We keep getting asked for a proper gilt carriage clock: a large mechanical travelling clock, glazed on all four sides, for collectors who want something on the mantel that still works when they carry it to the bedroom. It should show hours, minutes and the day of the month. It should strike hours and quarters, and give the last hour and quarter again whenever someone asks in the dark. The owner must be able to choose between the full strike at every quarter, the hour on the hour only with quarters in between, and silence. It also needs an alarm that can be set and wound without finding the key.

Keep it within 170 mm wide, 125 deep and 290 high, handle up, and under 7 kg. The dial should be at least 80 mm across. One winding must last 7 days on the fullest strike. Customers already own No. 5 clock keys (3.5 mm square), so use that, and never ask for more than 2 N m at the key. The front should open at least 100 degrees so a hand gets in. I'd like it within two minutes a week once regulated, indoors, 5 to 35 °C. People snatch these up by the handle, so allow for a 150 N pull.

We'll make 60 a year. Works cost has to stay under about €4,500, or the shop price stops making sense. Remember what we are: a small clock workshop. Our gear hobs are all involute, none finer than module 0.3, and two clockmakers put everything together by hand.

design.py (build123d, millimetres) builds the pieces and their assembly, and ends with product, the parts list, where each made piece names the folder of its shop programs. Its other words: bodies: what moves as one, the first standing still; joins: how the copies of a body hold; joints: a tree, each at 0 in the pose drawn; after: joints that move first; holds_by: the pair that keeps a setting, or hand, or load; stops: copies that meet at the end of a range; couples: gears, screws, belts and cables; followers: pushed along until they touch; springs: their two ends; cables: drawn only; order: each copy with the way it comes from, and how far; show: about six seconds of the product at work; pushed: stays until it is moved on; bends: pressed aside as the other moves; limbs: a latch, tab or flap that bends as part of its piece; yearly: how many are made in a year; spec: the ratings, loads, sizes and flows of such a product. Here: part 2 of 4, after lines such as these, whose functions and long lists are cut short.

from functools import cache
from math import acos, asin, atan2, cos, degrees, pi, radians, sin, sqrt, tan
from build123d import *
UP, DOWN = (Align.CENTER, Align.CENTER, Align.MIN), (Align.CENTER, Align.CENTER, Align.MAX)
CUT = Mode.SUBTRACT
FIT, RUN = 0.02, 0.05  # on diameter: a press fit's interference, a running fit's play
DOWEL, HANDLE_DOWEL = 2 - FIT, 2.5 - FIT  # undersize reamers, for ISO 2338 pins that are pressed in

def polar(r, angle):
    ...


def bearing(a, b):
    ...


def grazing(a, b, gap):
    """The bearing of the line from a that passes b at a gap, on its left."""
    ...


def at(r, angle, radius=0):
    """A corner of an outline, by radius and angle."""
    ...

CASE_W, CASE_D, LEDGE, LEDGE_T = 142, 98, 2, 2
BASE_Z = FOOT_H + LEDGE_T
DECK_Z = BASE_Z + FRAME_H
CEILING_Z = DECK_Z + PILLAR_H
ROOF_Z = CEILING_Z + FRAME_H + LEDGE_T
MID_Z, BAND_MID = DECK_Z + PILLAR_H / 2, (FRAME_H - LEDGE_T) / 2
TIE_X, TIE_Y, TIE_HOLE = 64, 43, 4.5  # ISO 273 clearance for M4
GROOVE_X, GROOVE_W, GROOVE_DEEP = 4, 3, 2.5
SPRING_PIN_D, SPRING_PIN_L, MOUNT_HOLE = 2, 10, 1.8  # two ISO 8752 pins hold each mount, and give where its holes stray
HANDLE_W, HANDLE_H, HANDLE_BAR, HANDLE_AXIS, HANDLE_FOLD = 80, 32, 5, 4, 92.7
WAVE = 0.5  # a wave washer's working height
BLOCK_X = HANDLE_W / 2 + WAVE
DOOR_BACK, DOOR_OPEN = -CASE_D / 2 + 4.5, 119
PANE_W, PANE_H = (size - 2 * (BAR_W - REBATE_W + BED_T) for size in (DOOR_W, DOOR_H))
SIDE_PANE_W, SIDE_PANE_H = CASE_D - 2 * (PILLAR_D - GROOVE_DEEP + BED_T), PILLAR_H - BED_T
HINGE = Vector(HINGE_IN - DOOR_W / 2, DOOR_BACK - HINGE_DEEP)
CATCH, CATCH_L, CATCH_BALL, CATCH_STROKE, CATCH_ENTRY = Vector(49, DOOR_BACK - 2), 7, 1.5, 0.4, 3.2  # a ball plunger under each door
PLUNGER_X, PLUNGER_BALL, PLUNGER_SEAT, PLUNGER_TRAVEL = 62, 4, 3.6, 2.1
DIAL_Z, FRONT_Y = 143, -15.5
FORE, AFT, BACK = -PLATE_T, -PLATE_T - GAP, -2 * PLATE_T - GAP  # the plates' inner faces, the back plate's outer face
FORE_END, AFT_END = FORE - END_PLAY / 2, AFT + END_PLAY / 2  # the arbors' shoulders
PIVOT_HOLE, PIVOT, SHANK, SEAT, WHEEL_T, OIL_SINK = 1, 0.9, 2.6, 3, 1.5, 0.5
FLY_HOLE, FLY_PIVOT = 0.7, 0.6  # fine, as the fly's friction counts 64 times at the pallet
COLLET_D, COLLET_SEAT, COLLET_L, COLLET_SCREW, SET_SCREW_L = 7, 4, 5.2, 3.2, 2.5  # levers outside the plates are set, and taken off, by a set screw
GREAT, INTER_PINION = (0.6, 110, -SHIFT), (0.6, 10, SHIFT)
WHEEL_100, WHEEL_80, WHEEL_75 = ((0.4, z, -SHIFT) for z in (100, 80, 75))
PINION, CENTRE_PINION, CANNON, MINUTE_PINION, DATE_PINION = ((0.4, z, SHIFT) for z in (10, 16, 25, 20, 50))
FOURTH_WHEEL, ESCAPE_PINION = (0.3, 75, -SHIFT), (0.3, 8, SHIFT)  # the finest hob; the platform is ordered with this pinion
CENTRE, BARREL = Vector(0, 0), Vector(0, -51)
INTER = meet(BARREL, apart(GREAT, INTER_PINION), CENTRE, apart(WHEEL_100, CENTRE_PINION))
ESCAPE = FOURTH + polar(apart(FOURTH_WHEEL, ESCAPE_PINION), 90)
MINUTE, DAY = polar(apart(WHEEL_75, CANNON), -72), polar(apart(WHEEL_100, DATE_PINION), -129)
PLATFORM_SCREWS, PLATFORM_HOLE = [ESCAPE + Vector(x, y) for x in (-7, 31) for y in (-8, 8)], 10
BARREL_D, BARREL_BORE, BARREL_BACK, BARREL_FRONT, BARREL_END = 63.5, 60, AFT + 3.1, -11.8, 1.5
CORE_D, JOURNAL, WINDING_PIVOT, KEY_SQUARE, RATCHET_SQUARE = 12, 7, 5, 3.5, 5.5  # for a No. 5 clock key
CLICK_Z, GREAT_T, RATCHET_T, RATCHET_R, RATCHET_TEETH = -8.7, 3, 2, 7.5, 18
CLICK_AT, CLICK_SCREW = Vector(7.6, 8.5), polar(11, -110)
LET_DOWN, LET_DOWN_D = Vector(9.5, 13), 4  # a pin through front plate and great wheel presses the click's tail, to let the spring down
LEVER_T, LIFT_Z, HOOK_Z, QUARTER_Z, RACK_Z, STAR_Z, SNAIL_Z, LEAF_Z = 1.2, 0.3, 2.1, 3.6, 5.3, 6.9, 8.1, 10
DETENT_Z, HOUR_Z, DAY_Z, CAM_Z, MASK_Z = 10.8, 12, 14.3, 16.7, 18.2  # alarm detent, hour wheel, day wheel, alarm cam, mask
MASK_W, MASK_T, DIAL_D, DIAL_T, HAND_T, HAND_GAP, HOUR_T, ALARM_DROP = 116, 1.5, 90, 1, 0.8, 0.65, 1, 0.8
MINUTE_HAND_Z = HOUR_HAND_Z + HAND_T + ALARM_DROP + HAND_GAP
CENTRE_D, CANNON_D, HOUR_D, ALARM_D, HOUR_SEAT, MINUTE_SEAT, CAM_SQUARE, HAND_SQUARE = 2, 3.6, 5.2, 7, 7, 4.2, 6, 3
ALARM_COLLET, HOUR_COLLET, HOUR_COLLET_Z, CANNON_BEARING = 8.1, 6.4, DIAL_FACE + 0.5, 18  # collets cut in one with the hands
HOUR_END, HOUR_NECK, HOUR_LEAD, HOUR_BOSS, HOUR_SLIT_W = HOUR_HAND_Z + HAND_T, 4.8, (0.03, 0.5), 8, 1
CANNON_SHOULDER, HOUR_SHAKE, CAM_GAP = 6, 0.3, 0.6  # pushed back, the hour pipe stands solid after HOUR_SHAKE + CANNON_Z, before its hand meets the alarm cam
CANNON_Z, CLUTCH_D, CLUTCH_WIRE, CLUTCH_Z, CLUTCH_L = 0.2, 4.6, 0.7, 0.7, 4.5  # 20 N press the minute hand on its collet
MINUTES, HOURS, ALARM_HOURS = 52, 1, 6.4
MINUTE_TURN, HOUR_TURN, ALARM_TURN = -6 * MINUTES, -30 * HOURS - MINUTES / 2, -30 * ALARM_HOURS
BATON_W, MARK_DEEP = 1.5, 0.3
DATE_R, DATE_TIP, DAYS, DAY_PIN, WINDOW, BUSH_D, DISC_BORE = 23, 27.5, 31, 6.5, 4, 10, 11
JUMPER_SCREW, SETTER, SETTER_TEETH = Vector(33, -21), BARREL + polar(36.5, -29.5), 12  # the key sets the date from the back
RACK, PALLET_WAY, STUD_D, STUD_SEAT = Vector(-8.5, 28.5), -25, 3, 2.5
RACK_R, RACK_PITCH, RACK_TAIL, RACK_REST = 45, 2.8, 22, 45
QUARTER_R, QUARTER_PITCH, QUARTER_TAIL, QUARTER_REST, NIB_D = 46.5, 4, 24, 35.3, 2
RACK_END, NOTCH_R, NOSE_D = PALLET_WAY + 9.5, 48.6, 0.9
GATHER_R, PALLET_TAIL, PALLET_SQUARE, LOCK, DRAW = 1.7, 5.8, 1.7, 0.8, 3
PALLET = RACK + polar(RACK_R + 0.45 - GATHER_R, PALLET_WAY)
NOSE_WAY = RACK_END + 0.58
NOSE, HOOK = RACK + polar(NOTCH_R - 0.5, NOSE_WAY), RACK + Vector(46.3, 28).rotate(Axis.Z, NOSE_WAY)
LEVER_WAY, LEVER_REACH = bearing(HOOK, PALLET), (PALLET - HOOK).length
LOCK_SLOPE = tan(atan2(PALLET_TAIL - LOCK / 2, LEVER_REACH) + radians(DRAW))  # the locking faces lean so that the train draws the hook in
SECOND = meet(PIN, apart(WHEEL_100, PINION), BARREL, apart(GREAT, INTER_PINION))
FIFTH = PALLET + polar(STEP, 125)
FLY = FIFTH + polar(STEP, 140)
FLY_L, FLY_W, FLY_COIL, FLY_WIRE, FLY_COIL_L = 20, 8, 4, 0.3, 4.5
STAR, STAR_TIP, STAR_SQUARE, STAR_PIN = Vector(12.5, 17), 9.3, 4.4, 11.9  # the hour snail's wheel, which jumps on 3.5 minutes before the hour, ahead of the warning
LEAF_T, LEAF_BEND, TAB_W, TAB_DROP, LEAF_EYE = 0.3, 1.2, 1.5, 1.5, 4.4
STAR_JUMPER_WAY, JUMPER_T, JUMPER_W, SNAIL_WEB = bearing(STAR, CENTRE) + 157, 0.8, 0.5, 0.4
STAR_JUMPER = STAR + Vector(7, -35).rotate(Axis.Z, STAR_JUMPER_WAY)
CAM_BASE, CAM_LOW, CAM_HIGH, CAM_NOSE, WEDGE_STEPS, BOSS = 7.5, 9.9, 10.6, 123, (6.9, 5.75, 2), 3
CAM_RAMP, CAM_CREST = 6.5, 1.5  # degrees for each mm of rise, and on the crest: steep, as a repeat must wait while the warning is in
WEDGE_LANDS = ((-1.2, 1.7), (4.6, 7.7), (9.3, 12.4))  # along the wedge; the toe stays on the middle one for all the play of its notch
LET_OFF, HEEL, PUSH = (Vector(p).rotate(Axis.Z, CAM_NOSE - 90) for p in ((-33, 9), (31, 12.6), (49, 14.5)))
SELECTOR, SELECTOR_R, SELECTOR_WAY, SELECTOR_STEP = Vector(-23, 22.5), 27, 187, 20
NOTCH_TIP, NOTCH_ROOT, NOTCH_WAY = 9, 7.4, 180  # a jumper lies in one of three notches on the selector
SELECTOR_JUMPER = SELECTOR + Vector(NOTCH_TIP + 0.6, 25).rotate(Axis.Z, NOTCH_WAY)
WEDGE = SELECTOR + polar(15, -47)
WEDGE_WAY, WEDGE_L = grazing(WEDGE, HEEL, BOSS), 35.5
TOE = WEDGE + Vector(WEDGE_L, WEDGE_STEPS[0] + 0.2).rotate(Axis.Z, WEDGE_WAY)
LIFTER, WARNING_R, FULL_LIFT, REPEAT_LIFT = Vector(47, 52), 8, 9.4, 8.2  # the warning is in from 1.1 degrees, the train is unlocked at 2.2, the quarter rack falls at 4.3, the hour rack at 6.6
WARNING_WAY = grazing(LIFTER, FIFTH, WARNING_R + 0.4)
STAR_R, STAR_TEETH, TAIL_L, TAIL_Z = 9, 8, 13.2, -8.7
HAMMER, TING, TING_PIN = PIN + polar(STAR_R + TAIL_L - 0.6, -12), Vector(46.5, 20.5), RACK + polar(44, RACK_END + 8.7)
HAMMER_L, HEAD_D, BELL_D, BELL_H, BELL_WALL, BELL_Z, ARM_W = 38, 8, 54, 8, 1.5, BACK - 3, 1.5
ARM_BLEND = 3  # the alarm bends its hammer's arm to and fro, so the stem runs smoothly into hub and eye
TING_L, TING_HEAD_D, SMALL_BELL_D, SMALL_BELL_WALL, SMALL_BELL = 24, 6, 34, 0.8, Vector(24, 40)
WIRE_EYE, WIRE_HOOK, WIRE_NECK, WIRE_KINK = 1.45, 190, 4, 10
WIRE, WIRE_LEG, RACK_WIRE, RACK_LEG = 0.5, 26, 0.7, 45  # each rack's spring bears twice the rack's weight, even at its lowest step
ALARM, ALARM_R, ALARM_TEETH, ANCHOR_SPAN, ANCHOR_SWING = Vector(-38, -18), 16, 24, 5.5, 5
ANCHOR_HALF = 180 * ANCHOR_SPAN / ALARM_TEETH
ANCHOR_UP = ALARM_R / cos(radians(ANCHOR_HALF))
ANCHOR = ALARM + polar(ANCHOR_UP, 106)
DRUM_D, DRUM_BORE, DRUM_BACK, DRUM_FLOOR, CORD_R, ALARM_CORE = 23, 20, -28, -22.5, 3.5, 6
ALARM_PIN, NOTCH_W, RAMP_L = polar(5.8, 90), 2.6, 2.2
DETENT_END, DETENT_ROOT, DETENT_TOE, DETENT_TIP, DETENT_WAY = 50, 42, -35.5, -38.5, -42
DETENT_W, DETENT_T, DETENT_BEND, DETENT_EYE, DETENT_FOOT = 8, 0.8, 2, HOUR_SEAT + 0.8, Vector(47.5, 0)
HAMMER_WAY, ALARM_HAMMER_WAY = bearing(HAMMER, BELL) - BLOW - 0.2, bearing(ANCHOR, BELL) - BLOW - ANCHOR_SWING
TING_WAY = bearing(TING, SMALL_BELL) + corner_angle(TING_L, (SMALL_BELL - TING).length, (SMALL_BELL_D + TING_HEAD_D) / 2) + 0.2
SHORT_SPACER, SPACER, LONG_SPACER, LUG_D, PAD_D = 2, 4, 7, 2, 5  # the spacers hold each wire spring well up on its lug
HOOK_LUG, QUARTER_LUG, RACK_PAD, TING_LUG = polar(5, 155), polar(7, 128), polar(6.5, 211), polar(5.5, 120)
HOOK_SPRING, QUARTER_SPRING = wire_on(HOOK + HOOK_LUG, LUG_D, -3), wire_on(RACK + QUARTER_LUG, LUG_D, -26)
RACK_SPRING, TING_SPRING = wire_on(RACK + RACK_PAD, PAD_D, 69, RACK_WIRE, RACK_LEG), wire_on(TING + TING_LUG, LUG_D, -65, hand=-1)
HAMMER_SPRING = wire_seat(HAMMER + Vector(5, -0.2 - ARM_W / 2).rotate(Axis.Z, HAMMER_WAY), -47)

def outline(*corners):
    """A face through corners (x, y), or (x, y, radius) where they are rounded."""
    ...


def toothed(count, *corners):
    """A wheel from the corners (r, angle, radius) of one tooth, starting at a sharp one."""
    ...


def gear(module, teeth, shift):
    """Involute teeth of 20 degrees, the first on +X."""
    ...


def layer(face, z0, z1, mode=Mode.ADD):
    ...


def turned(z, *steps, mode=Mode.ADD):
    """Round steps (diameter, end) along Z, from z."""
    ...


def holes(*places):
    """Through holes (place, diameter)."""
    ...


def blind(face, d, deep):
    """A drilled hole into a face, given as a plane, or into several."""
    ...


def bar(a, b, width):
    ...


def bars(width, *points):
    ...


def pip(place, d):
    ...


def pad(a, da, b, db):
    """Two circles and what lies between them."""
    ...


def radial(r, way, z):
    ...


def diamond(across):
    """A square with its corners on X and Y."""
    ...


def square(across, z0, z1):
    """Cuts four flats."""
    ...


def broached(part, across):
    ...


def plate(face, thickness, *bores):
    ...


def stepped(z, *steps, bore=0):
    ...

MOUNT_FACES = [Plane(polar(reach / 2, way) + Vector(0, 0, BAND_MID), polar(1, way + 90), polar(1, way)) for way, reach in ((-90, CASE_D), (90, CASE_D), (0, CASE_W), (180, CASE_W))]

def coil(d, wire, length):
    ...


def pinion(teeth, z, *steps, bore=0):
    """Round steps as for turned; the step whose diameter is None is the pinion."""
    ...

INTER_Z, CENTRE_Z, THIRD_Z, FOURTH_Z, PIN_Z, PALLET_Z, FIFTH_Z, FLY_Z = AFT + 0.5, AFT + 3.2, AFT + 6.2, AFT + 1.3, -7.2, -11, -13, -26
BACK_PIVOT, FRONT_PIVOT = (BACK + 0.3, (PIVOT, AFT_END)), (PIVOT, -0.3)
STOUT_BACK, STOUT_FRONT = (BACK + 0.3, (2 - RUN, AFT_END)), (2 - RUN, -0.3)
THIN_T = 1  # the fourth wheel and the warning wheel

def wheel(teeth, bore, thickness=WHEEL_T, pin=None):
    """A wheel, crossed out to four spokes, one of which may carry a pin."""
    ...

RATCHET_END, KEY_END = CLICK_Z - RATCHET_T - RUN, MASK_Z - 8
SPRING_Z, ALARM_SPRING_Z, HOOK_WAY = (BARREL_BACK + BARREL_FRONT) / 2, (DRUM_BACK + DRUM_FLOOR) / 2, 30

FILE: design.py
def make_barrel():
    with BuildPart() as piece:
        turned(BARREL_BACK + GREAT_T, (BARREL_D, BARREL_FRONT))
        layer(gear(*GREAT), BARREL_BACK, BARREL_BACK + GREAT_T)
        turned(BARREL_BACK, (JOURNAL, BARREL_BACK + BARREL_END), (BARREL_BORE, BARREL_FRONT - BARREL_END), (BARREL_BORE + 1, BARREL_FRONT), mode=CUT)
        blind(radial(BARREL_D / 2, -HOOK_WAY, SPRING_Z), 2, 3)
    return piece.part

def make_barrel_cover():
    return stepped(BARREL_FRONT - BARREL_END, (BARREL_BORE + 1 + 4 * FIT, BARREL_FRONT), bore=JOURNAL)


def make_barrel_arbor():
    with BuildPart() as piece:
        turned(BACK + 0.3, (WINDING_PIVOT - RUN, AFT_END), (JOURNAL - RUN, BARREL_BACK + BARREL_END + 0.1), (CORE_D, BARREL_FRONT - BARREL_END - 0.1), (JOURNAL - RUN, CLICK_Z - RUN), (WINDING_PIVOT - RUN, MASK_Z + 0.8))
        square(RATCHET_SQUARE - RUN, RATCHET_END, CLICK_Z)
        square(KEY_SQUARE, KEY_END, MASK_Z + 1)
        blind(radial(CORE_D / 2, HOOK_WAY, SPRING_Z), 2, 3.5)
    return piece.part


def coiled(width, thick, coils, core, bore):
    """A mainspring about half wound, its end coils clear of the hooks' heads."""
    start, room = core / 2 + 0.02, 0.5
    rise = (bore / 2 - 0.02 - thick - start - 2 * room) / (2 * coils)
    radii = [start + k * rise + room * ((k > 1) + (k > 2 * coils - 2)) for k in range(2 * coils + 1)]
    with BuildPart() as piece:
        with BuildSketch():
            with BuildLine():
                for k, (a, b) in enumerate(zip(radii, radii[1:])):
                    for side in (0, thick):
                        CenterArc(((-1) ** k * (a - b) / 2, 0), (a + b) / 2 + side, 180 * (k % 2), 180)
                for r in (radii[0], radii[-1]):
                    Line((r, 0), (r + thick, 0))
            make_face()
        extrude(amount=width / 2, both=True)
        blind(radial(core / 2 + thick + 0.15, HOOK_WAY, 0), 2.1, 1)
        blind(radial(bore / 2 + 0.1, -HOOK_WAY, 0), 2.1, thick + 0.3)
    return piece.part


def make_spring_hook():
    return stepped(-2.4, (2 + FIT, 0), (2.8, 0.3))


def click_wheel(teeth, bore, *more):
    """A wheel that is loose on its arbor and carries a click on its back."""
    with BuildPart() as piece:
        layer(teeth, CLICK_Z, CLICK_Z + GREAT_T)
        turned(CLICK_Z + GREAT_T, (8, FORE_END))
        holes((CENTRE, bore), (CLICK_AT, STUD_SEAT), (CLICK_SCREW, 2), *more)
    return piece.part


def make_great_wheel():
    return click_wheel(gear(*GREAT), WINDING_PIVOT, (LET_DOWN, LET_DOWN_D))


def make_ratchet():
    with BuildSketch() as face:
        add(toothed(RATCHET_TEETH, (RATCHET_R, 0), (5.75, 2, 0.55), (RATCHET_R, 18.4)))
        add(diamond(RATCHET_SQUARE), mode=CUT)
    return plate(face.sketch, RATCHET_T)


def click(hub):
    """Drawn where it sits beside the ratchet."""
    with BuildSketch() as face:
        add(outline((5.9, 0.22, 0.5), (7.6, 0.02), (9.3, 0.02, 0.8), (9.6, CLICK_AT.Y), (6.4, CLICK_AT.Y), (7.4, 2.7, 1)))
        add(hub)
    return plate(face.sketch, RATCHET_T - 0.1, (CLICK_AT, STUD_D))


def make_click():
    return click(pad(CLICK_AT, 5.2, LET_DOWN + (-1.4, 0.6), 2))


def make_click_stud():
    return stepped(CLICK_Z - RATCHET_T - 0.7, (4.5, CLICK_Z - RATCHET_T), (STUD_D - RUN, CLICK_Z), (STUD_SEAT + FIT, CLICK_Z + GREAT_T - 0.2))


def make_click_spring():
    with BuildSketch() as face:
        SlotArc(Edge.make_three_point_arc(CLICK_SCREW, polar(11.2, -50), (9.35, 2.2)), 0.5)
        with Locations(CLICK_SCREW):
            Circle(2.4)
    return plate(face.sketch, 0.8, (CLICK_SCREW, 2.2))


# ---- Motion work and date
def stud(post, top):
    """Pressed into the front plate, with a groove for a clip."""
    return stepped(FORE + 0.1, (STUD_SEAT + FIT, 0), (4.5, post), (STUD_D - RUN, top), (2.3, top + 0.7), (STUD_D - RUN, top + 1.4))


LET_OFF_TOP, LEVER_TOP, RACK_TOP, STAR_TOP, MINUTE_TOP, DAY_TOP = 4.9, 6.6, LEAF_Z + LEAF_T + 0.1, 12.5, DAY_Z - 0.2, DAY_Z + WHEEL_T + 0.1


def make_let_off_stud():
    return stud(LIFT_Z, LET_OFF_TOP)


def make_lever_stud():
    return stud(HOOK_Z, LEVER_TOP)


def make_rack_stud():
    return stud(LIFT_Z, RACK_TOP)


def make_star_stud():
    return stud(STAR_Z, STAR_TOP)


def make_minute_stud():
    return stud(LIFT_Z, MINUTE_TOP)


def make_day_stud():
    return stud(DAY_Z, DAY_TOP)


CANNON_END = MINUTE_HAND_Z + HAND_T - 0.05


def make_cannon_pinion():
    """Cam, quarter snail and minute hand sit on its squares, and the clutch spring lies in its foot."""
    with BuildPart() as piece:
        add(pinion(CANNON, CANNON_Z, (None, HOOK_Z), (8, CANNON_SHOULDER), (CANNON_D - RUN, CANNON_END)))
        square(CAM_SQUARE + FIT, HOOK_Z, CANNON_SHOULDER)
        square(HAND_SQUARE - FIT, MINUTE_HAND_Z, CANNON_END)
        turned(0, (CLUTCH_D + 0.2, CLUTCH_Z + CLUTCH_L), (CENTRE_D, CANNON_BEARING), (CENTRE_D + 0.1, CANNON_END), mode=CUT)
    return piece.part


def make_clutch_washer():
    return stepped(CANNON_Z, (CLUTCH_D, CLUTCH_Z), bore=CENTRE_D)


def make_clutch_spring():
    return coil(CLUTCH_D, CLUTCH_WIRE, CLUTCH_L)


def make_minute_wheel():
    return wheel(WHEEL_75, MINUTE_SEAT)


def make_minute_pinion():
    return pinion(MINUTE_PINION, LIFT_Z, (MINUTE_SEAT + FIT, HOOK_Z - 0.2), (5.6, HOUR_Z - 0.3), (None, MINUTE_TOP - 0.1), bore=STUD_D)


def make_hour_pipe():
    """The hour hand is pushed up to the neck's shoulder, while the foot stands on the cannon pinion and that on the front plate."""
    with BuildPart() as piece:
        add(pinion(DATE_PINION, CANNON_SHOULDER + HOUR_SHAKE, (6, DETENT_Z - 0.5), (HOUR_SEAT + FIT, HOUR_Z + HOUR_T), (None, CAM_Z - 0.9), (HOUR_D, HOUR_COLLET_Z), (HOUR_NECK + FIT, HOUR_END)))
        chamfer(piece.edges().group_by(Axis.Z)[-1], *HOUR_LEAD, reference=piece.faces().sort_by(Axis.Z)[-1])
        holes((CENTRE, CANNON_D), (ALARM_PIN, DOWEL))
    return piece.part


def make_hour_wheel():
    return pinion(WHEEL_80, DETENT_Z + DETENT_T, (11, HOUR_Z), (None, HOUR_Z + HOUR_T), bore=HOUR_SEAT)


DAY_PIN_AT, DATE_TURN = polar(DAY_PIN, 133), 104  # the date moves on by one tooth between 20:30 and midnight


def make_day_wheel():
    return plate(gear(*WHEEL_100), WHEEL_T, (CENTRE, STUD_D), (DAY_PIN_AT, DOWEL))


DATE_TICK, DAY_SHOWN, FIGURE_PITCH, FIGURE_LINE = -90 - DATE_TURN, 24, 1.8, 0.4
FIGURES = ("02860", "17", "025368", "0286 45", "035 28", "203586", "206853", "027", "02860 35", "682035")  # strokes of 0 to 9


@cache
def figure(digit):
    """Its strokes join nine points in rows of three, of which the middle row is narrower."""
    points = [Vector((k % 3 - 1) * (0.4 if k // 3 == 1 else 0.5), (1 - k // 3) * 1.2) for k in range(9)]
    with BuildSketch() as face:
        for stroke in FIGURES[int(digit)].split():
            bars(FIGURE_LINE, *[points[int(k)] for k in stroke])
    return face.sketch


def date_numerals():
    """Upright at the window. The disc turns clockwise, so the days run the other way round it."""
    with BuildSketch() as face:
        add([Rot(0, 0, DATE_TICK + 360 * (n - DAY_SHOWN) / DAYS) * Pos(DATE_R, (k - (len(str(n)) - 1) / 2) * FIGURE_PITCH) * Rot(0, 0, 90) * figure(digit) for n in range(1, DAYS + 1) for k, digit in enumerate(str(n))])
    return face.sketch


def make_date_disc():
    with BuildPart() as piece:
        layer(toothed(DAYS, (DATE_TIP, -0.4), (DATE_TIP, 0.4), (25.5, 2.7, 0.55), (25.5, 8.9, 0.55)), 0, 1)
        Hole(DISC_BORE / 2)
        layer(date_numerals(), 1 - MARK_DEEP, 1, CUT)
    return piece.part


def make_date_bush():
    return stepped(MASK_Z - 2, (14, MASK_Z - 1.2), (DISC_BORE - 0.1, MASK_Z), (BUSH_D + 2 * FIT, MASK_Z + MASK_T), bore=8.4)


SETTER_END, SETTER_PLAY = BACK - 7, 0.3


def make_setting_arbor():
    """It slides in from the front, and the mask keeps it there."""
    with BuildPart() as piece:
        turned(SETTER_END, (WINDING_PIVOT - RUN, SETTER_PLAY - 0.1), (6, MASK_Z - 1.1), (4 + 2 * FIT, MASK_Z - 0.1))
        square(KEY_SQUARE, SETTER_END, BACK - 0.5)
    return piece.part

def make_setting_pinion():
    return plate(toothed(SETTER_TEETH, (10.8, -6), (10.8, 6), (8.7, 12.5, 0.5), (8.7, 17.5, 0.5)), 1, (CENTRE, 4))


def make_date_jumper():
    way, (x, y, _) = DATE_TURN - 8.5 * 360 / DAYS, JUMPER_SCREW - BARREL
    with BuildSketch() as face:
        with Locations(BARREL):
            add(outline(at(25.5, way, 1), at(28.8, way - 9), at(28.8, way + 8), (x + 0.25, y), (x - 0.25, y), at(28.3, way + 7.7)))
        with Locations(JUMPER_SCREW):
            Circle(2.4)
    return plate(face.sketch, 0.8, (JUMPER_SCREW, 2.2))


# ---- Strike
def make_star_arbor():
    return pinion(PINION, *STOUT_BACK, (SHANK, TAIL_Z - 0.2), (SEAT + FIT, PIN_Z + WHEEL_T), (None, FORE_END), STOUT_FRONT)


PALLET_T = HOOK_Z + LEVER_T - LIFT_Z


def make_pallet_arbor():
    with BuildPart() as piece:
        add(pinion(PINION, *BACK_PIVOT, (SHANK, PALLET_Z - 0.2), (SEAT + FIT, PALLET_Z + WHEEL_T), (None, PIN_Z + 2), (3, FORE_END), (2.5 - RUN, LIFT_Z + PALLET_T - 0.1)))
        square(PALLET_SQUARE - FIT, LIFT_Z, LIFT_Z + PALLET_T)
    return piece.part


def make_fifth_arbor():
    return pinion(PINION, *BACK_PIVOT, (SHANK, FIFTH_Z - 0.2), (SEAT + FIT, FIFTH_Z + THIN_T), (None, PALLET_Z + 2), (SHANK, FORE_END), FRONT_PIVOT)

def make_warning_wheel():
    return wheel(WHEEL_80, SEAT, THIN_T, Vector(WARNING_R, 0))


FLY_CLIP = FLY_Z - FLY_COIL_L


def make_fly_arbor():
    return pinion(PINION, BACK + 0.3, (FLY_PIVOT, AFT_END), (2, FLY_CLIP - 2), (SEAT - RUN, FLY_CLIP - 0.6), (2.3, FLY_CLIP + 0.1), (SEAT - RUN, FLY_Z + FLY_W), (None, FIFTH_Z + THIN_T + 0.5), (2, FORE_END), (FLY_PIVOT, -0.3))


def make_fly():
    """Loose on its arbor: a spring presses it on the pinion, so it runs on when the train locks."""
    with BuildSketch() as face:
        Circle(2.5)
        Rectangle(FLY_L, 1)
        fillet(face.vertices().filter_by(lambda v: abs(v.X) < 3), 1.6)
    return plate(face.sketch, FLY_W, (CENTRE, SEAT))


def make_fly_spring():
    return coil(FLY_COIL, FLY_WIRE, FLY_COIL_L)


def make_hammer_star():
    return plate(toothed(STAR_TEETH, (STAR_R, 0), (5, 0, 1.3), (STAR_R, 42)), WHEEL_T, (CENTRE, SEAT))


def lever(face, bore, *bosses):
    """A flat lever with bosses (face, height from its back)."""
    with BuildPart() as piece:
        for shape, high in ((face, LEVER_T), *bosses):
            layer(shape, 0, high)
        if bore:
            Hole(bore / 2)
    return piece.part


def snail(*steps):
    """Steps (radius, from angle, to angle), with a rounded root under each drop."""
    with BuildSketch() as face:
        with BuildLine():
            arcs = [CenterArc((0, 0), r, a, b - a) for r, a, b in steps]
            drops = [Line(a @ 1, b @ 0) for a, b in zip(arcs, arcs[1:] + arcs[:1])]
        make_face()
        roots = [min(drop @ 0, drop @ 1, key=abs) for drop in drops]
        fillet([face.vertices().sort_by_distance(p)[0] for p in roots], 0.55)
    return face.sketch


TAIL_WAY, SHORT = bearing(RACK, STAR) - RACK_REST, 0.1  # a rack falls a tenth of a tooth short


def tab(blows):
    """The point of the hour rack's tail that meets the snail, from the star wheel's centre."""
    way = TAIL_WAY + (blows - SHORT) * RACK_PITCH
    along = min(max((STAR - RACK).dot(polar(1, way)), RACK_TAIL - TAB_DROP + 0.2), RACK_TAIL)
    return RACK + Vector(along, TAB_W / 2).rotate(Axis.Z, way) - STAR


def nib(quarters):
    """The centre of the quarter rack's nib."""
    return RACK + polar(QUARTER_TAIL, bearing(RACK, CENTRE) - QUARTER_REST + (quarters - SHORT) * QUARTER_PITCH)


def make_hour_snail():
    """As it stands at twelve, drawn from behind. The long steps are thinned there, which brings it near balance."""
    ways = {n: bearing(CENTRE, tab(n)) - 30 * n for n in range(12, 0, -1)}
    face = snail(*[(tab(n).length, way - 15, way + 15) for n, way in ways.items()])
    with BuildPart() as piece:
        for shape, high in ((face, SNAIL_WEB), (face & pip(polar(5.5, ways[9]), 20), WHEEL_T)):
            layer(shape.mirror(Plane.XZ), 0, high)
    return broached(piece.part, STAR_SQUARE)


def make_star_wheel():
    face = toothed(12, (STAR_TIP, -1), (STAR_TIP, 1), (6.2, 15, 0.55)).rotate(Axis.Z, STAR_JUMPER_WAY + 15)
    return lever(face, STUD_D, (diamond(STAR_SQUARE + FIT), SNAIL_Z + WHEEL_T - STAR_Z), (pip(CENTRE, 4.2), STAR_TOP - 0.1 - STAR_Z))


def make_star_jumper():
    """About the star wheel's centre, and drawn 0.7 into its teeth. It is too thick to slip behind them."""
    screw = (STAR_JUMPER - STAR).rotate(Axis.Z, -STAR_JUMPER_WAY)
    with BuildSketch() as face:
        add(outline((7, 0), (9, -3.3), (screw.X - JUMPER_W / 2, screw.Y), (screw.X + JUMPER_W / 2, screw.Y), (9 + JUMPER_W, -3.3), (9 + JUMPER_W, 3.3), (9, 3.3)))
        add(pip(screw, 4.8))
    return plate(face.sketch, JUMPER_T, (screw, 2.2))


def make_quarter_snail():
    """As it stands on the hour. A ramp lifts the rack back to the first step, so it cannot jam.

    With no surprise piece, the repeat miscounts in the last 4 minutes of the hour"""
    steps = [(nib(n).length - NIB_D / 2, bearing(CENTRE, nib(n)) + 90 * n) for n in range(4)]
    ends = ((-3, 84), (-6, 84), (-6, 84), (-6, 66))
    face = snail(*[(r, way + a, way + b) for (r, way), (a, b) in zip(steps, ends)])
    return broached(lever(face, 0, (pip(polar(STAR_PIN, bearing(CENTRE, STAR) - 21), 1.5), SNAIL_Z - 0.2 - QUARTER_Z)), CAM_SQUARE)


def make_lifting_cam():
    """As it stands on the hour, whose lobe is the high one."""
    with BuildSketch() as face:
        with BuildLine():
            for k, crest in enumerate((CAM_HIGH, CAM_LOW, CAM_LOW, CAM_LOW)):
                way, ramp = CAM_NOSE + 90 * k, CAM_RAMP * (crest - CAM_BASE)
                top = way - CAM_CREST
                CenterArc((0, 0), CAM_BASE, way - 96, 96 - CAM_CREST - ramp)
                ThreePointArc(polar(CAM_BASE, top - ramp), polar(0.52 * CAM_BASE + 0.48 * crest, top - ramp / 2), polar(crest, top))
                Polyline(polar(crest, top), polar(crest, way), polar(CAM_BASE, way - 6))
        make_face()
        fillet([face.vertices().sort_by_distance(polar(CAM_BASE, CAM_NOSE + 90 * k - 6))[0] for k in range(4)], 0.55)
    return broached(lever(face.sketch, 0, (pip(CENTRE, 10.5), QUARTER_Z - HOOK_Z)), CAM_SQUARE)


def rack_face(r, pitch, count, deep):
    """Teeth on the inside of an arc; behind the last, the notch that the hook falls into, and the arm."""
    faces, arm = [RACK_END - k * pitch for k in range(count, 0, -1)], RACK_END + 2.5 * pitch
    teeth = [corner for way in faces for corner in (at(r, way), at(r + deep, way, 0.55), at(r, way + pitch - 0.3))]
    notch = [at(r, RACK_END), at(NOTCH_R, RACK_END, 0.5), at(NOTCH_R + 0.4, arm, 1), at(1.5, arm - 90), at(1.5, arm + 90), at(60, arm + 3)]
    with BuildSketch() as face:
        add(outline(*teeth, *notch, at(60, faces[0] - 1), at(r, faces[0] - 1)))
        add(pip(polar(2.5, 35), 98), mode=Mode.INTERSECT)
    return face.sketch


def make_rack():
    hub = pad(CENTRE, 6, RACK_PAD, PAD_D)
    face = rack_face(RACK_R, RACK_PITCH, 15, 1.8) + hub
    with BuildPart() as piece:
        add(lever(face, STUD_D, (hub, LEAF_Z - RACK_Z), (pip(CENTRE, LEAF_EYE - 0.1), RACK_TOP - 0.1 - RACK_Z), (pip(TING_PIN - RACK, LUG_D), STAR_Z + LEVER_T - RACK_Z)))
        holes((RACK_PAD, 2))
    return piece.part


LEAF_SCREW, LEAF_KNEE = RACK_PAD.rotate(Axis.Z, -TAIL_WAY), RACK_TAIL - TAB_DROP - LEAF_T / 2


def leaf_plan(end):
    with BuildSketch() as face:
        add(outline((0, -1.6), (LEAF_KNEE - 1, -TAB_W / 2), (end, -TAB_W / 2), (end, TAB_W / 2), (LEAF_KNEE - 1, TAB_W / 2), (0, 1.6)))
        add(pad(CENTRE, 7, LEAF_SCREW, 6.4))
    return face.sketch


def make_rack_tail():
    """A leaf whose sloping tab rides over the snail, if that turns with the rack down."""
    with BuildPart() as piece:
        with BuildSketch(Plane.XZ):
            with BuildLine():
                FilletPolyline((-10, LEAF_T / 2), (LEAF_KNEE, LEAF_T / 2), (LEAF_KNEE + TAB_DROP, LEAF_T / 2 - TAB_DROP), radius=LEAF_BEND + LEAF_T / 2)
            trace(line_width=LEAF_T)
        extrude(amount=12, both=True)
        layer(leaf_plan(RACK_TAIL + 1), -2, 1, Mode.INTERSECT)
        holes((CENTRE, LEAF_EYE), (LEAF_SCREW, 2.2))
    return piece.part


def make_quarter_rack():
    """Drawn from behind."""
    hub, tip = pad(CENTRE, 5, QUARTER_LUG, LUG_D), nib(SHORT) - RACK
    with BuildSketch() as face:
        add([rack_face(QUARTER_R, QUARTER_PITCH, 5, 1.5), hub])
        bars(NIB_D, CENTRE, tip + polar(4, bearing(CENTRE, nib(0))), tip)
    return lever(face.sketch.mirror(Plane.XZ), STUD_D, (hub.mirror(Plane.XZ), QUARTER_Z + LEVER_T - LIFT_Z))


def on_hook(x, y, radius=0):
    """A corner of the hook, with x toward the pallet."""
    return *tuple(Vector(x, y).rotate(Axis.Z, LEVER_WAY))[:2], radius


def make_rack_hook():
    """Its nose lies in both racks, and its finger locks the pallet's tail."""
    g, finger, hub = LEVER_REACH - 0.02, LOCK - PALLET_TAIL, pad(CENTRE, 5, HOOK_LUG, LUG_D)
    nose = pad(NOSE - HOOK, NOSE_D, NOSE - HOOK + Vector(-2.5, 0.85).rotate(Axis.Z, NOSE_WAY), 2.2)
    edge = [(0, 1.5), (20, 1.5, 4), (25, 6.2, 1), (28.4, 6.2, 1), (28.4, -2.5, 2), (g - 2.2, finger), (g + LOCK * LOCK_SLOPE, finger), (g - (2.8 - LOCK) * LOCK_SLOPE, finger - 2.8, 0.5), (g - 5, finger - 2.8, 4), (21, -1.5, 8), (0, -1.5)]
    with BuildSketch() as face:
        add([outline(*[on_hook(*corner) for corner in edge]), hub])
        bar(CENTRE, polar(12, grazing(HOOK, PUSH, -BOSS - 0.35)), BOSS)
    return lever(face.sketch, STUD_D, (hub, RACK_Z - 0.4 - HOOK_Z), (pip(CENTRE, 4.8), LEVER_TOP - 0.1 - HOOK_Z), (nose, RACK_Z + LEVER_T - HOOK_Z))


BOSS_H = HOOK_Z + LEVER_T - LIFT_Z


def make_let_off_lever():
    line = lambda x, y: Vector(x, y).rotate(Axis.Z, CAM_NOSE - 90) - LET_OFF
    nose = outline(line(0, CAM_BASE), line(-0.3, CAM_BASE + 3.4), line(-2.8, CAM_BASE + 3.4))
    with BuildSketch() as face:
        bars(2.6, CENTRE, line(-3, 9.8), line(20, 11.5), line(30.5, 11.5))
        add([pip(CENTRE, 5), pip(HEEL - LET_OFF, BOSS), pad(line(-1.5, 9.5), 4.4, line(0, 8.2), 2)])
    return lever(face.sketch, STUD_D, (pip(CENTRE, 5), LET_OFF_TOP - 0.1 - LIFT_Z), (nose, BOSS_H), (pip(HEEL - LET_OFF, BOSS), BOSS_H))


WEDGE_T = 2


def make_wedge():
    low = -BOSS / 2
    steps = [(WEDGE_L + x, low + high) for high, land in zip(WEDGE_STEPS, WEDGE_LANDS) for x in land]
    with BuildSketch() as face:
        add(outline((0, -low), (WEDGE_L - 8, -low), *steps, (steps[-1][0], low), (0, low)))
        Circle(2.2)
    return plate(face.sketch, WEDGE_T, (CENTRE, 2.1))


def make_lifting_piece():
    """Its toe lies on the wedge, and its spur under the hook."""
    toe, spur, knee = TOE - LIFTER, PUSH - LIFTER, polar(32, bearing(LIFTER, TOE) - 4)
    with BuildSketch() as face:
        bars(BOSS, CENTRE, knee, toe)
        bar(0.6 * knee, spur, BOSS)
        Circle(COLLET_D / 2)
    return lever(face.sketch, COLLET_SEAT, (pip(toe, BOSS), BOSS_H), (pip(spur, BOSS), BOSS_H))


WARNING_Z = FRONT_Y - WHEEL_T / 2


def make_lifting_arbor():
    return stepped(*STOUT_BACK, (3.6, WARNING_Z), (SEAT + FIT, WARNING_Z + 2), (SHANK, FORE_END), (2 - RUN, LIFT_Z + COLLET_L))


def make_warning_lever():
    """One arm stands in the warning pin's way, with a face that slopes to let go. The repeat plunger presses the other."""
    reach = sqrt((FIFTH - LIFTER).length ** 2 - WARNING_R**2) - 1
    with BuildSketch() as face:
        add(outline((0, -1.2), (reach, 1.25), (reach + 0.7, 7.5), (reach - 1.5, 7.5), (reach - 4, 3.4, 3), (0, 1.4)).rotate(Axis.Z, WARNING_WAY))
        bar(CENTRE, Vector(PLUNGER_X - LIFTER.X, 0), BOSS)
        Circle(3)
    return plate(face.sketch, WHEEL_T, (CENTRE, SEAT))


PALLET_HUB, PALLET_SCREW = 3.8, 135


def make_gathering_pallet():
    """After the lock its short pin gathers a quarter at 80 degrees, its long pin an hour at 165, and the hammer falls at 342."""
    passing = PALLET_WAY - LEVER_WAY + 90
    with BuildSketch() as face:
        Circle(PALLET_HUB)
        add(outline((0, PALLET_TAIL * LOCK_SLOPE), (PALLET_TAIL, 0), (PALLET_TAIL - 0.1, 0.9), (2, 3.2)))
    pins = [(pip(polar(GATHER_R + r - RACK_R, passing + turn), 1), z + LEVER_T - LIFT_Z) for r, turn, z in ((QUARTER_R, 80, QUARTER_Z), (RACK_R, 165, RACK_Z))]
    with BuildPart() as piece:
        add(broached(lever(face.sketch, 0, (face.sketch, PALLET_T), *pins), PALLET_SQUARE))
        blind(radial(PALLET_HUB, PALLET_SCREW, PALLET_T / 2), 2, PALLET_HUB)
    return piece.part


SELECTOR_PIN, SELECTOR_TOP = polar(SELECTOR_R, SELECTOR_WAY), LEVER_TOP - 0.1


def make_selector():
    """Down: grande sonnerie. Middle: petite sonnerie. Up: silence. The repeat works in all three, but waits while the warning is in."""
    tips = [at(NOTCH_TIP, NOTCH_WAY + (k - 0.5) * SELECTOR_STEP, 0.3) for k in range(4)]
    roots = [at(NOTCH_ROOT, NOTCH_WAY + k * SELECTOR_STEP, 0.8) for k in range(3)]
    hub = outline((0, 0), tips[0], *[corner for pair in zip(roots, tips[1:]) for corner in pair]) + pip(CENTRE, 6)
    with BuildSketch() as face:
        add(hub)
        Circle(3.2)
        bars(4.2, SELECTOR_PIN, CENTRE, WEDGE - SELECTOR)
    with BuildPart() as piece:
        add(lever(face.sketch, STUD_D, *[(boss, SELECTOR_TOP - HOOK_Z) for boss in (hub, pip(SELECTOR_PIN, 4))]))
        holes((SELECTOR_PIN, 2), (WEDGE - SELECTOR, DOWEL))
    return piece.part


def make_selector_jumper():
    """About the selector's centre, its nose drawn 0.5 into a notch. It presses with 0.9 N, and with 3 N between the notches."""
    screw = (SELECTOR_JUMPER - SELECTOR).rotate(Axis.Z, -NOTCH_WAY)
    with BuildSketch() as face:
        bar(Vector(NOTCH_ROOT + 0.9, 0), Vector(NOTCH_TIP, 0), 2)
        bar(Vector(screw.X, 0), screw, JUMPER_T)
        add(pip(screw, 4.8))
    return plate(face.sketch, JUMPER_T, (screw, 2.2))


def wire_spring(d, leg):
    with BuildPart() as piece:
        with BuildLine() as path:
            eye = CenterArc((0, 0), WIRE_EYE, WIRE_HOOK + 90, -WIRE_HOOK)
            neck = PolarLine(eye @ 1, WIRE_NECK - 0.25, 0)
            kink = JernArc(neck @ 1, (1, 0), 3, -WIRE_KINK)
            PolarLine(kink @ 1, leg - 0.25, -WIRE_KINK)
        with BuildSketch(Plane(eye @ 0, z_dir=eye % 0)):
            Circle(d / 2)
        sweep(path=path.wire())
    return piece.part


def make_wire_spring():
    return wire_spring(WIRE, WIRE_LEG)


def make_rack_spring():
    return wire_spring(RACK_WIRE, RACK_LEG)


def make_collet():
    with BuildPart() as piece:
        add(stepped(0, (COLLET_SEAT + FIT, LEVER_T), (COLLET_D, COLLET_L), bore=2))
        blind(radial(COLLET_D / 2, 0, COLLET_SCREW), 2, COLLET_D / 2)
    return piece.part


HAMMER_FACE = BACK - 0.3
HAMMER_Z = HAMMER_FACE - LEVER_T
HAMMER_BACK = (HAMMER_FACE - COLLET_L, (2 - RUN, AFT_END))
HAMMER_STEPS = (*HAMMER_BACK, (3.6, TAIL_Z), (SEAT + FIT, FORE_END))


def make_hammer_arbor():
    return stepped(*HAMMER_STEPS, STOUT_FRONT)


def make_ting_arbor():
    return stepped(*HAMMER_BACK, (SEAT, FORE_END), (2 - RUN, STAR_Z + COLLET_L))


def make_ting_tail():
    with BuildSketch() as face:
        bar(CENTRE, Vector(12.5, 0), LUG_D)
        Circle(COLLET_D / 2)
    return lever(face.sketch, COLLET_SEAT)


def make_hammer_tail():
    with BuildSketch() as face:
        add(outline((0, 2), (TAIL_L - 4, 0, 3), (TAIL_L, 0), (TAIL_L - 0.2, -0.6), (0, -2.5)))
        Circle(2.8)
    return plate(face.sketch, WHEEL_T - 0.2, (CENTRE, SEAT))


def hammer_arm(length, lug=None, blend=0):
    """It springs past its banking pin to strike; the gap to the bell is set by bending it."""
    with BuildSketch() as face:
        bar(CENTRE, Vector(length, 0), ARM_W)
        add([pip(CENTRE, COLLET_D), pip((length, 0), 5)])
        if lug:
            bar(CENTRE, lug, LUG_D)
        if blend:
            fillet(face.vertices().filter_by_position(Axis.X, 0, length), blend)
    return plate(face.sketch, LEVER_T, (CENTRE, COLLET_SEAT), ((length, 0), 2.5))


def make_hammer_arm():
    return hammer_arm(HAMMER_L, blend=ARM_BLEND)


def make_ting_arm():
    return hammer_arm(TING_L, TING_LUG.rotate(Axis.Z, -TING_WAY))


def hammer_head(d):
    return stepped(HAMMER_Z - d + 1, (d, HAMMER_Z), (2.5 + FIT, HAMMER_FACE - 0.1))


def make_hammer_head():
    return hammer_head(HEAD_D)


def make_ting_head():
    return hammer_head(TING_HEAD_D)

def bell(d, side):
    """Its mouth on z = 0."""
    with BuildPart() as piece:
        for wall, crown, mode in ((0, 0, Mode.ADD), (side, BELL_WALL, CUT)):
            with BuildSketch(Plane.XZ):
                add(outline((0, 0), (d / 2 - wall, 0), (d / 2 - wall, BELL_H - crown, BELL_H - 2 - wall), (0, BELL_H - crown)))
            revolve(mode=mode)
        Hole(1.35)
    return piece.part


def make_bell():
    return bell(BELL_D, BELL_WALL)


def make_small_bell():
    return bell(SMALL_BELL_D, SMALL_BELL_WALL)


def make_bell_stand():
    return stepped(BELL_Z - BELL_H + BELL_WALL - BACK, (7, 0), bore=2.7)


# ---- Alarm
def make_alarm_cam():
    """Pressed into the alarm hand's collet: a track with a notch, steep at one side and sloped at the other."""
    with BuildPart() as piece:
        turned(CAM_Z, (16, MASK_Z), (ALARM_D + 1.5 * FIT, HOUR_COLLET_Z - CAM_GAP))
        turned(CAM_Z, (9, CAM_Z + 0.9), (HOUR_D + 0.2, HOUR_COLLET_Z), mode=CUT)
        with BuildSketch(Plane.YZ * Pos(0, CAM_Z)):
            Polygon((0, 0), (0, ALARM_DROP), (-NOTCH_W, ALARM_DROP), (-NOTCH_W - RAMP_L, 0), align=None)
        extrude(amount=9, dir=(1, 0, 0), mode=CUT)
    return piece.part

def make_alarm_detent():
    """A leaf that presses the hour wheel toward the cam with 2 N. The stop arm pulls lengthwise on its toe, which is set by bending."""
    half = DETENT_T / 2
    with BuildPart() as piece:
        with BuildSketch(Plane.XZ):
            with BuildLine():
                FilletPolyline((DETENT_END, half), (DETENT_ROOT, half), (DETENT_ROOT, DETENT_Z + half), (DETENT_TIP, DETENT_Z + half), radius=DETENT_BEND + half)
            trace(line_width=DETENT_T)
        extrude(amount=8, both=True)
        layer(detent_plan(DETENT_END), 0, DETENT_Z + 1, Mode.INTERSECT)
        holes((CENTRE, DETENT_EYE), (DETENT_FOOT, 2.2))
    return piece.part


def detent_plan(end):
    with BuildSketch() as face:
        edge = [(end, DETENT_W / 2), (-10, DETENT_W / 2), (-30, 1.5)]
        add(outline(*edge, (DETENT_TIP, 1.5), (DETENT_TIP, -5), (DETENT_TOE, -5), (DETENT_TOE, -1.5, 0.5), *[(x, -y) for x, y in edge[::-1]]))
        Circle(7)
        fillet(face.vertices().filter_by(lambda v: abs(v.X) < 6.5), 3)
    return face.sketch


def make_alarm_post():
    with BuildPart() as piece:
        turned(BACK + 0.2, (3 + FIT, AFT), (5, DRUM_BACK - 1), (DRUM_BORE - 1, DRUM_BACK - 0.2), (ALARM_CORE, DRUM_FLOOR - 0.1), (3 - RUN, -0.3))
        blind(radial(ALARM_CORE / 2, -HOOK_WAY, ALARM_SPRING_Z), 2, 3.5)
    return piece.part


CORD_KNOT = polar(5.5, 90)


def make_alarm_drum():
    with BuildPart() as piece:
        turned(DRUM_BACK, (DRUM_D, DRUM_FLOOR + 1.5), (2 * CORD_R, -14), (18, -12.5), (JOURNAL - RUN, CLICK_Z - RUN))
        turned(DRUM_BACK, (DRUM_BORE, DRUM_FLOOR), (3, CLICK_Z), mode=CUT)
        square(RATCHET_SQUARE - RUN, RATCHET_END, CLICK_Z)
        blind(radial(DRUM_D / 2, HOOK_WAY, ALARM_SPRING_Z), 2, 3)
        blind(Plane.XY.offset(-12.5) * Pos(CORD_KNOT), 1, 2)
    return piece.part


def make_alarm_wheel():
    return click_wheel(toothed(ALARM_TEETH, (ALARM_R, 0), (13.8, 0, 0.55), (13.8, 8.7, 0.55), (ALARM_R, 14.3)), 3)


def make_alarm_click():
    return click(pip(CLICK_AT, 4.8))  # it has no tail, and passes the pallets inside the wheel's teeth


def make_alarm_anchor():
    """Drawn about the alarm wheel's centre. A tooth escapes at 3.4 degrees each way, and drops 2 or more."""
    entry, leave = 90 - ANCHOR_HALF, 90 + ANCHOR_HALF
    belly = [at(15.2, leave), at(17.4, leave - 6, 1), at(18.1, 100, 8), at(18.1, 72, 8), at(17.8, entry + 0.5, 0.6), at(15.2, entry)]
    return plate(outline(*belly, at(17.5, entry - 6.5), at(21, entry - 2, 2), at(25.5, 90, 6), at(20.5, leave + 0.5, 2)), 2.5, ((0, ANCHOR_UP), SEAT))


STOP_BITE = 0.9  # the detent's toe lifts 1.5 to let the stop arm go
STOP_Z = DETENT_Z + STOP_BITE - LEVER_T


def make_alarm_arbor():
    return stepped(*HAMMER_STEPS, (2 - RUN, STOP_Z + LEVER_T))


def make_stop_arm():
    side, end, _ = Vector(DETENT_TOE + 0.02, -2.5) - ANCHOR.rotate(Axis.Z, -DETENT_WAY)
    with BuildSketch() as face:
        add(outline((1.8, 0), (side + 1.6, end, 0.5), (side, end), (side, 0)))
        Circle(COLLET_D / 2)
    return lever(face.sketch, COLLET_SEAT)


# ---- Bought pieces
BALANCE = Vector(15, 0)


def platform():
    """A lever platform escapement, about its escape pinion: plate, potence, lever and cocks. Its slots set the depth of the mesh."""
    with BuildPart() as piece:
        with Locations((12, 0, BACK)):
            Box(44, 22, 1.5, align=DOWN)
        for x, y, wide, long, z0, z1 in ((0, 3.2, 2, 2, 0, 6.5), (0, 1.6, 2, 5.2, 5.7, 6.5), (0, 8, 4, 4, -4.5, 0), (0, 4, 3, 11, -4.5, -3.5), (26.5, 0, 4, 8, -9, 0), (20.5, 0, 16, 4, -9, -7.8), (9, 0, 8.4, 1, -2.8, -1)):
            with Locations((x, y, BACK + z0)):
                Box(wide, long, z1 - z0, align=UP)
        holes((CENTRE, 0.6), (BALANCE, 0.6))
        with BuildSketch(Plane.XY.offset(BACK)):
            with Locations([p - ESCAPE for p in PLATFORM_SCREWS]):
                SlotCenterToCenter(1.5, 2.2, rotation=90)
        extrude(amount=-1.5, mode=CUT)
        turned(BACK - 1.5, (2, BACK), mode=CUT)
    return piece.part


def escape_wheel():
    with BuildPart() as piece:
        add(pinion(ESCAPE_PINION, BACK - 4.3, (0.55, BACK - 3.4), (1.2, AFT), (None, AFT + 3.1), (0.55, AFT + 3.8)))
        layer(toothed(15, (4.5, 0), (3.4, 4), (3.4, 16)), BACK - 2.7, BACK - 2.3)
    return piece.part


def balance():
    with BuildPart() as piece:
        turned(BACK - 5.8, (17, BACK - 4.8))
        turned(BACK - 5.8, (15, BACK - 4.8), mode=CUT)
        with Locations((0, 0, BACK - 5.3)):
            Box(1.5, 16, 0.5)
        turned(BACK - 8.8, (0.55, BACK - 7.7), (1.4, BACK - 1.6), (0.55, BACK - 0.4))
    return piece.part


def pan_screw(d, length):
    with BuildPart() as piece:
        turned(-length, (d, 0), ({2: 4, 2.5: 5, 3: 5.6}[d], 0.8 * d))
        fillet(piece.edges().group_by(Axis.Z)[-1], 0.45 * d)
        with Locations((0, 0, 0.8 * d)):
            for way in (0, 90):
                Box(d, 0.2 * d, 0.8 * d, rotation=(0, 0, way), mode=CUT)
    return piece.part


def sunk_screw(d, length, head):
    with BuildPart() as piece:
        Cylinder(d / 2, length, align=DOWN)
        Cone(d / 2, head / 2, (head - d) / 2, align=DOWN)
        Box(head, 0.2 * d, 0.4 * d, mode=CUT)
    return piece.part


def set_screw():
    with BuildPart() as piece:
        turned(-SET_SCREW_L, (2, 0))
        chamfer(piece.edges().group_by(Axis.Z)[0], 0.25)
        with BuildSketch():
            RegularPolygon(0.45, 6, major_radius=False)
        extrude(amount=-1, mode=CUT)
    return piece.part


def catch_body():
    with BuildPart() as piece:
        turned(-CATCH_L, (3, 0))
        turned(-4.3, (CATCH_BALL + 0.1, -0.1), (CATCH_BALL - 0.06, 0), mode=CUT)
        with Locations((0, 0, -CATCH_L)):
            Box(3, 0.4, 1, mode=CUT)
    return piece.part


def catch_ball():
    with BuildPart() as piece:
        with Locations((0, 0, CATCH_STROKE - CATCH_BALL / 2)):
            Sphere(CATCH_BALL / 2)
    return piece.part


def nut(d, across, thick):
    with BuildSketch() as face:
        RegularPolygon(across / 2, 6, major_radius=False)
    return plate(face.sketch, thick, (CENTRE, d))


def dowel(d, length):
    with BuildPart() as piece:
        turned(0, (d, length))
        chamfer(piece.edges().filter_by(GeomType.CIRCLE), d / 10)
    return piece.part


def spring_pin():
    with BuildPart() as piece:
        turned(-SPRING_PIN_L, (SPRING_PIN_D, 0))
        chamfer(piece.edges().filter_by(GeomType.CIRCLE), 0.45, 0.2)
        Hole(SPRING_PIN_D / 2 - 0.4)
        Box(SPRING_PIN_D, 0.24, SPRING_PIN_L, align=(Align.MIN, Align.CENTER, Align.MAX), mode=CUT)
    return piece.part


def taper_pin():
    """Pushed in until it wedges in its hole."""
    with BuildPart() as piece:
        Cone(0.35, 0.43, 5, align=UP)
    return piece.part


def washer(bore, d, thick):
    return stepped(0, (d, thick), bore=bore)


def e_clip(groove, d, thick):
    with BuildSketch() as face:
        Circle(d / 2)
        Rectangle(d, 0.85 * groove, align=(Align.MIN, Align.CENTER), mode=CUT)
    return plate(face.sketch, thick, (CENTRE, groove))


# ---- Places
MOVEMENT = Plane.XZ.offset(-FRONT_Y).location * Pos(0, DIAL_Z)
OVER = Rot(180, 0, 0)
GREAT_TURN, ALARM_WHEEL_TURN = bearing(BARREL, SECOND), bearing(ALARM, ANCHOR) - ANCHOR_HALF - 2.6
INTER_TURN = (bearing(BARREL, INTER) - GREAT_TURN) * GREAT[1] / INTER_PINION[1]
MINUTE_WHEEL_TURN = (bearing(CENTRE, MINUTE) - MINUTE_TURN - 180 / CANNON[1]) * CANNON[1] / WHEEL_75[1]
SETTER_TURN = (DATE_TURN - 11.5 * 360 / DAYS - bearing(BARREL, SETTER)) * -DAYS / SETTER_TEETH
WIRE_SEATS = (HOOK_SPRING, HAMMER_SPRING, QUARTER_SPRING, TING_SPRING, RACK_SPRING)
WIRE_PLANES = (SPACER + WIRE / 2, HAMMER_FACE - WIRE / 2, SHORT_SPACER + WIRE / 2, HAMMER_FACE - WIRE / 2, LONG_SPACER + RACK_WIRE / 2)
CLIP_PLACES = [(HOOK, LEVER_TOP, 180), (RACK, RACK_TOP, 90), (SELECTOR, LEVER_TOP, 0), (MINUTE, MINUTE_TOP, 180), (DAY, DAY_TOP, 0), (LET_OFF, LET_OFF_TOP, 0), (STAR, STAR_TOP, 0), (FLY, FLY_CLIP - 0.6, 0)]
COLLETS = [(HAMMER, HAMMER_FACE, 0), (ANCHOR, HAMMER_FACE, 180), (TING, HAMMER_FACE, 0), (ANCHOR, STOP_Z + LEVER_T, 180), (TING, STAR_Z, 0), (LIFTER, LIFT_Z, 0)]  # the first four face back


def on(place, z=0, turn=0):
    return MOVEMENT * Pos(place.X, place.Y, z) * Rot(0, 0, turn)


def drives(place, mate, z=0):
    """A wheel, with a tooth toward its mate."""
    return on(place, z, bearing(place, mate))


def driven(place, mate, teeth):
    """A pinion, with a gap toward its mate."""
    return on(place, 0, bearing(place, mate) + 180 / teeth[1])


def pointing(z, turn):
    return on(CENTRE, z + HAND_T, turn) * Rot(0, 180, 0)


def spot(place, z=0):
    return list(on(place, z).position)


if __name__ == "__main__":
    base, top = Pos(0, 0, BASE_Z), Pos(0, 0, ROOF_Z - LEDGE_T) * Rot(0, 180, 0)
    sides = [Rot(0, 0, 0), Rot(0, 0, 180)]
    doors = [side * Pos(0, DOOR_BACK, MID_Z) * Rot(90, 0, 0) for side in sides]
    windows = [side * Pos(TIE_X + GROOVE_X - 1.4, 0, DECK_Z + SIDE_PANE_H / 2) * Plane.YZ.location for side in sides]
    beds = [d * Rot(0, 0, way) * Pos(0, (PANE_W if way % 180 else PANE_H) / 2) for d in doors for way in range(0, 360, 90)]
    beds += [w * Rot(0, 0, way) * Pos(0, SIDE_PANE_W / 2, 0.4) for w in windows for way in (90, 270)] + [w * Pos(0, SIDE_PANE_H / 2, 0.4) for w in windows]
    catches = [side * Pos(CATCH.X, CATCH.Y, DECK_Z + WAVE - 0.1) for side in sides]
    blocks = [side * Pos(BLOCK_X, 0, ROOF_Z) for side in sides]
    axles = [block * Pos(0, 0, HANDLE_AXIS) * Rot(0, -90, 0) for block in blocks]
    mounts = [f * face.location for f in (base, top) for face in MOUNT_FACES]
    hinges = [(side * Pos(HINGE), z) for side in sides for z in (DECK_Z, CEILING_Z - WAVE)]
    great, alarm_wheel = on(BARREL, 0, GREAT_TURN), on(ALARM, 0, ALARM_WHEEL_TURN)
    clicks, click_seat = [great, alarm_wheel], Pos(0, 0, CLICK_Z - RATCHET_T + RUN)
    centre, hour, day = driven(CENTRE, INTER, CENTRE_PINION), driven(CENTRE, DAY, DATE_PINION), drives(DAY, CENTRE, DAY_Z)
    notch = bearing(CENTRE, DAY) + 180 / DATE_PINION[1] + bearing(CENTRE, ALARM_PIN) + ALARM_TURN - HOUR_TURN + 8
    hammers, cannon, star_wheel = [on(HAMMER, 0, HAMMER_WAY), on(ANCHOR, 0, ALARM_HAMMER_WAY)], on(CENTRE, 0, MINUTE_TURN), on(STAR, 0, 30 * HOURS)
    pallet, warning = on(PALLET, LIFT_Z, LEVER_WAY - 90), drives(FIFTH, FLY, FIFTH_Z) * Rot(0, 0, 3 * 360 / WHEEL_80[1])
    wires = [on(screw, z, turn) for (screw, turn, _), z in zip(WIRE_SEATS, WIRE_PLANES)]
    collets = [on(*place) * Rot(180 * (k < 4), 0, 0) for k, place in enumerate(COLLETS)]
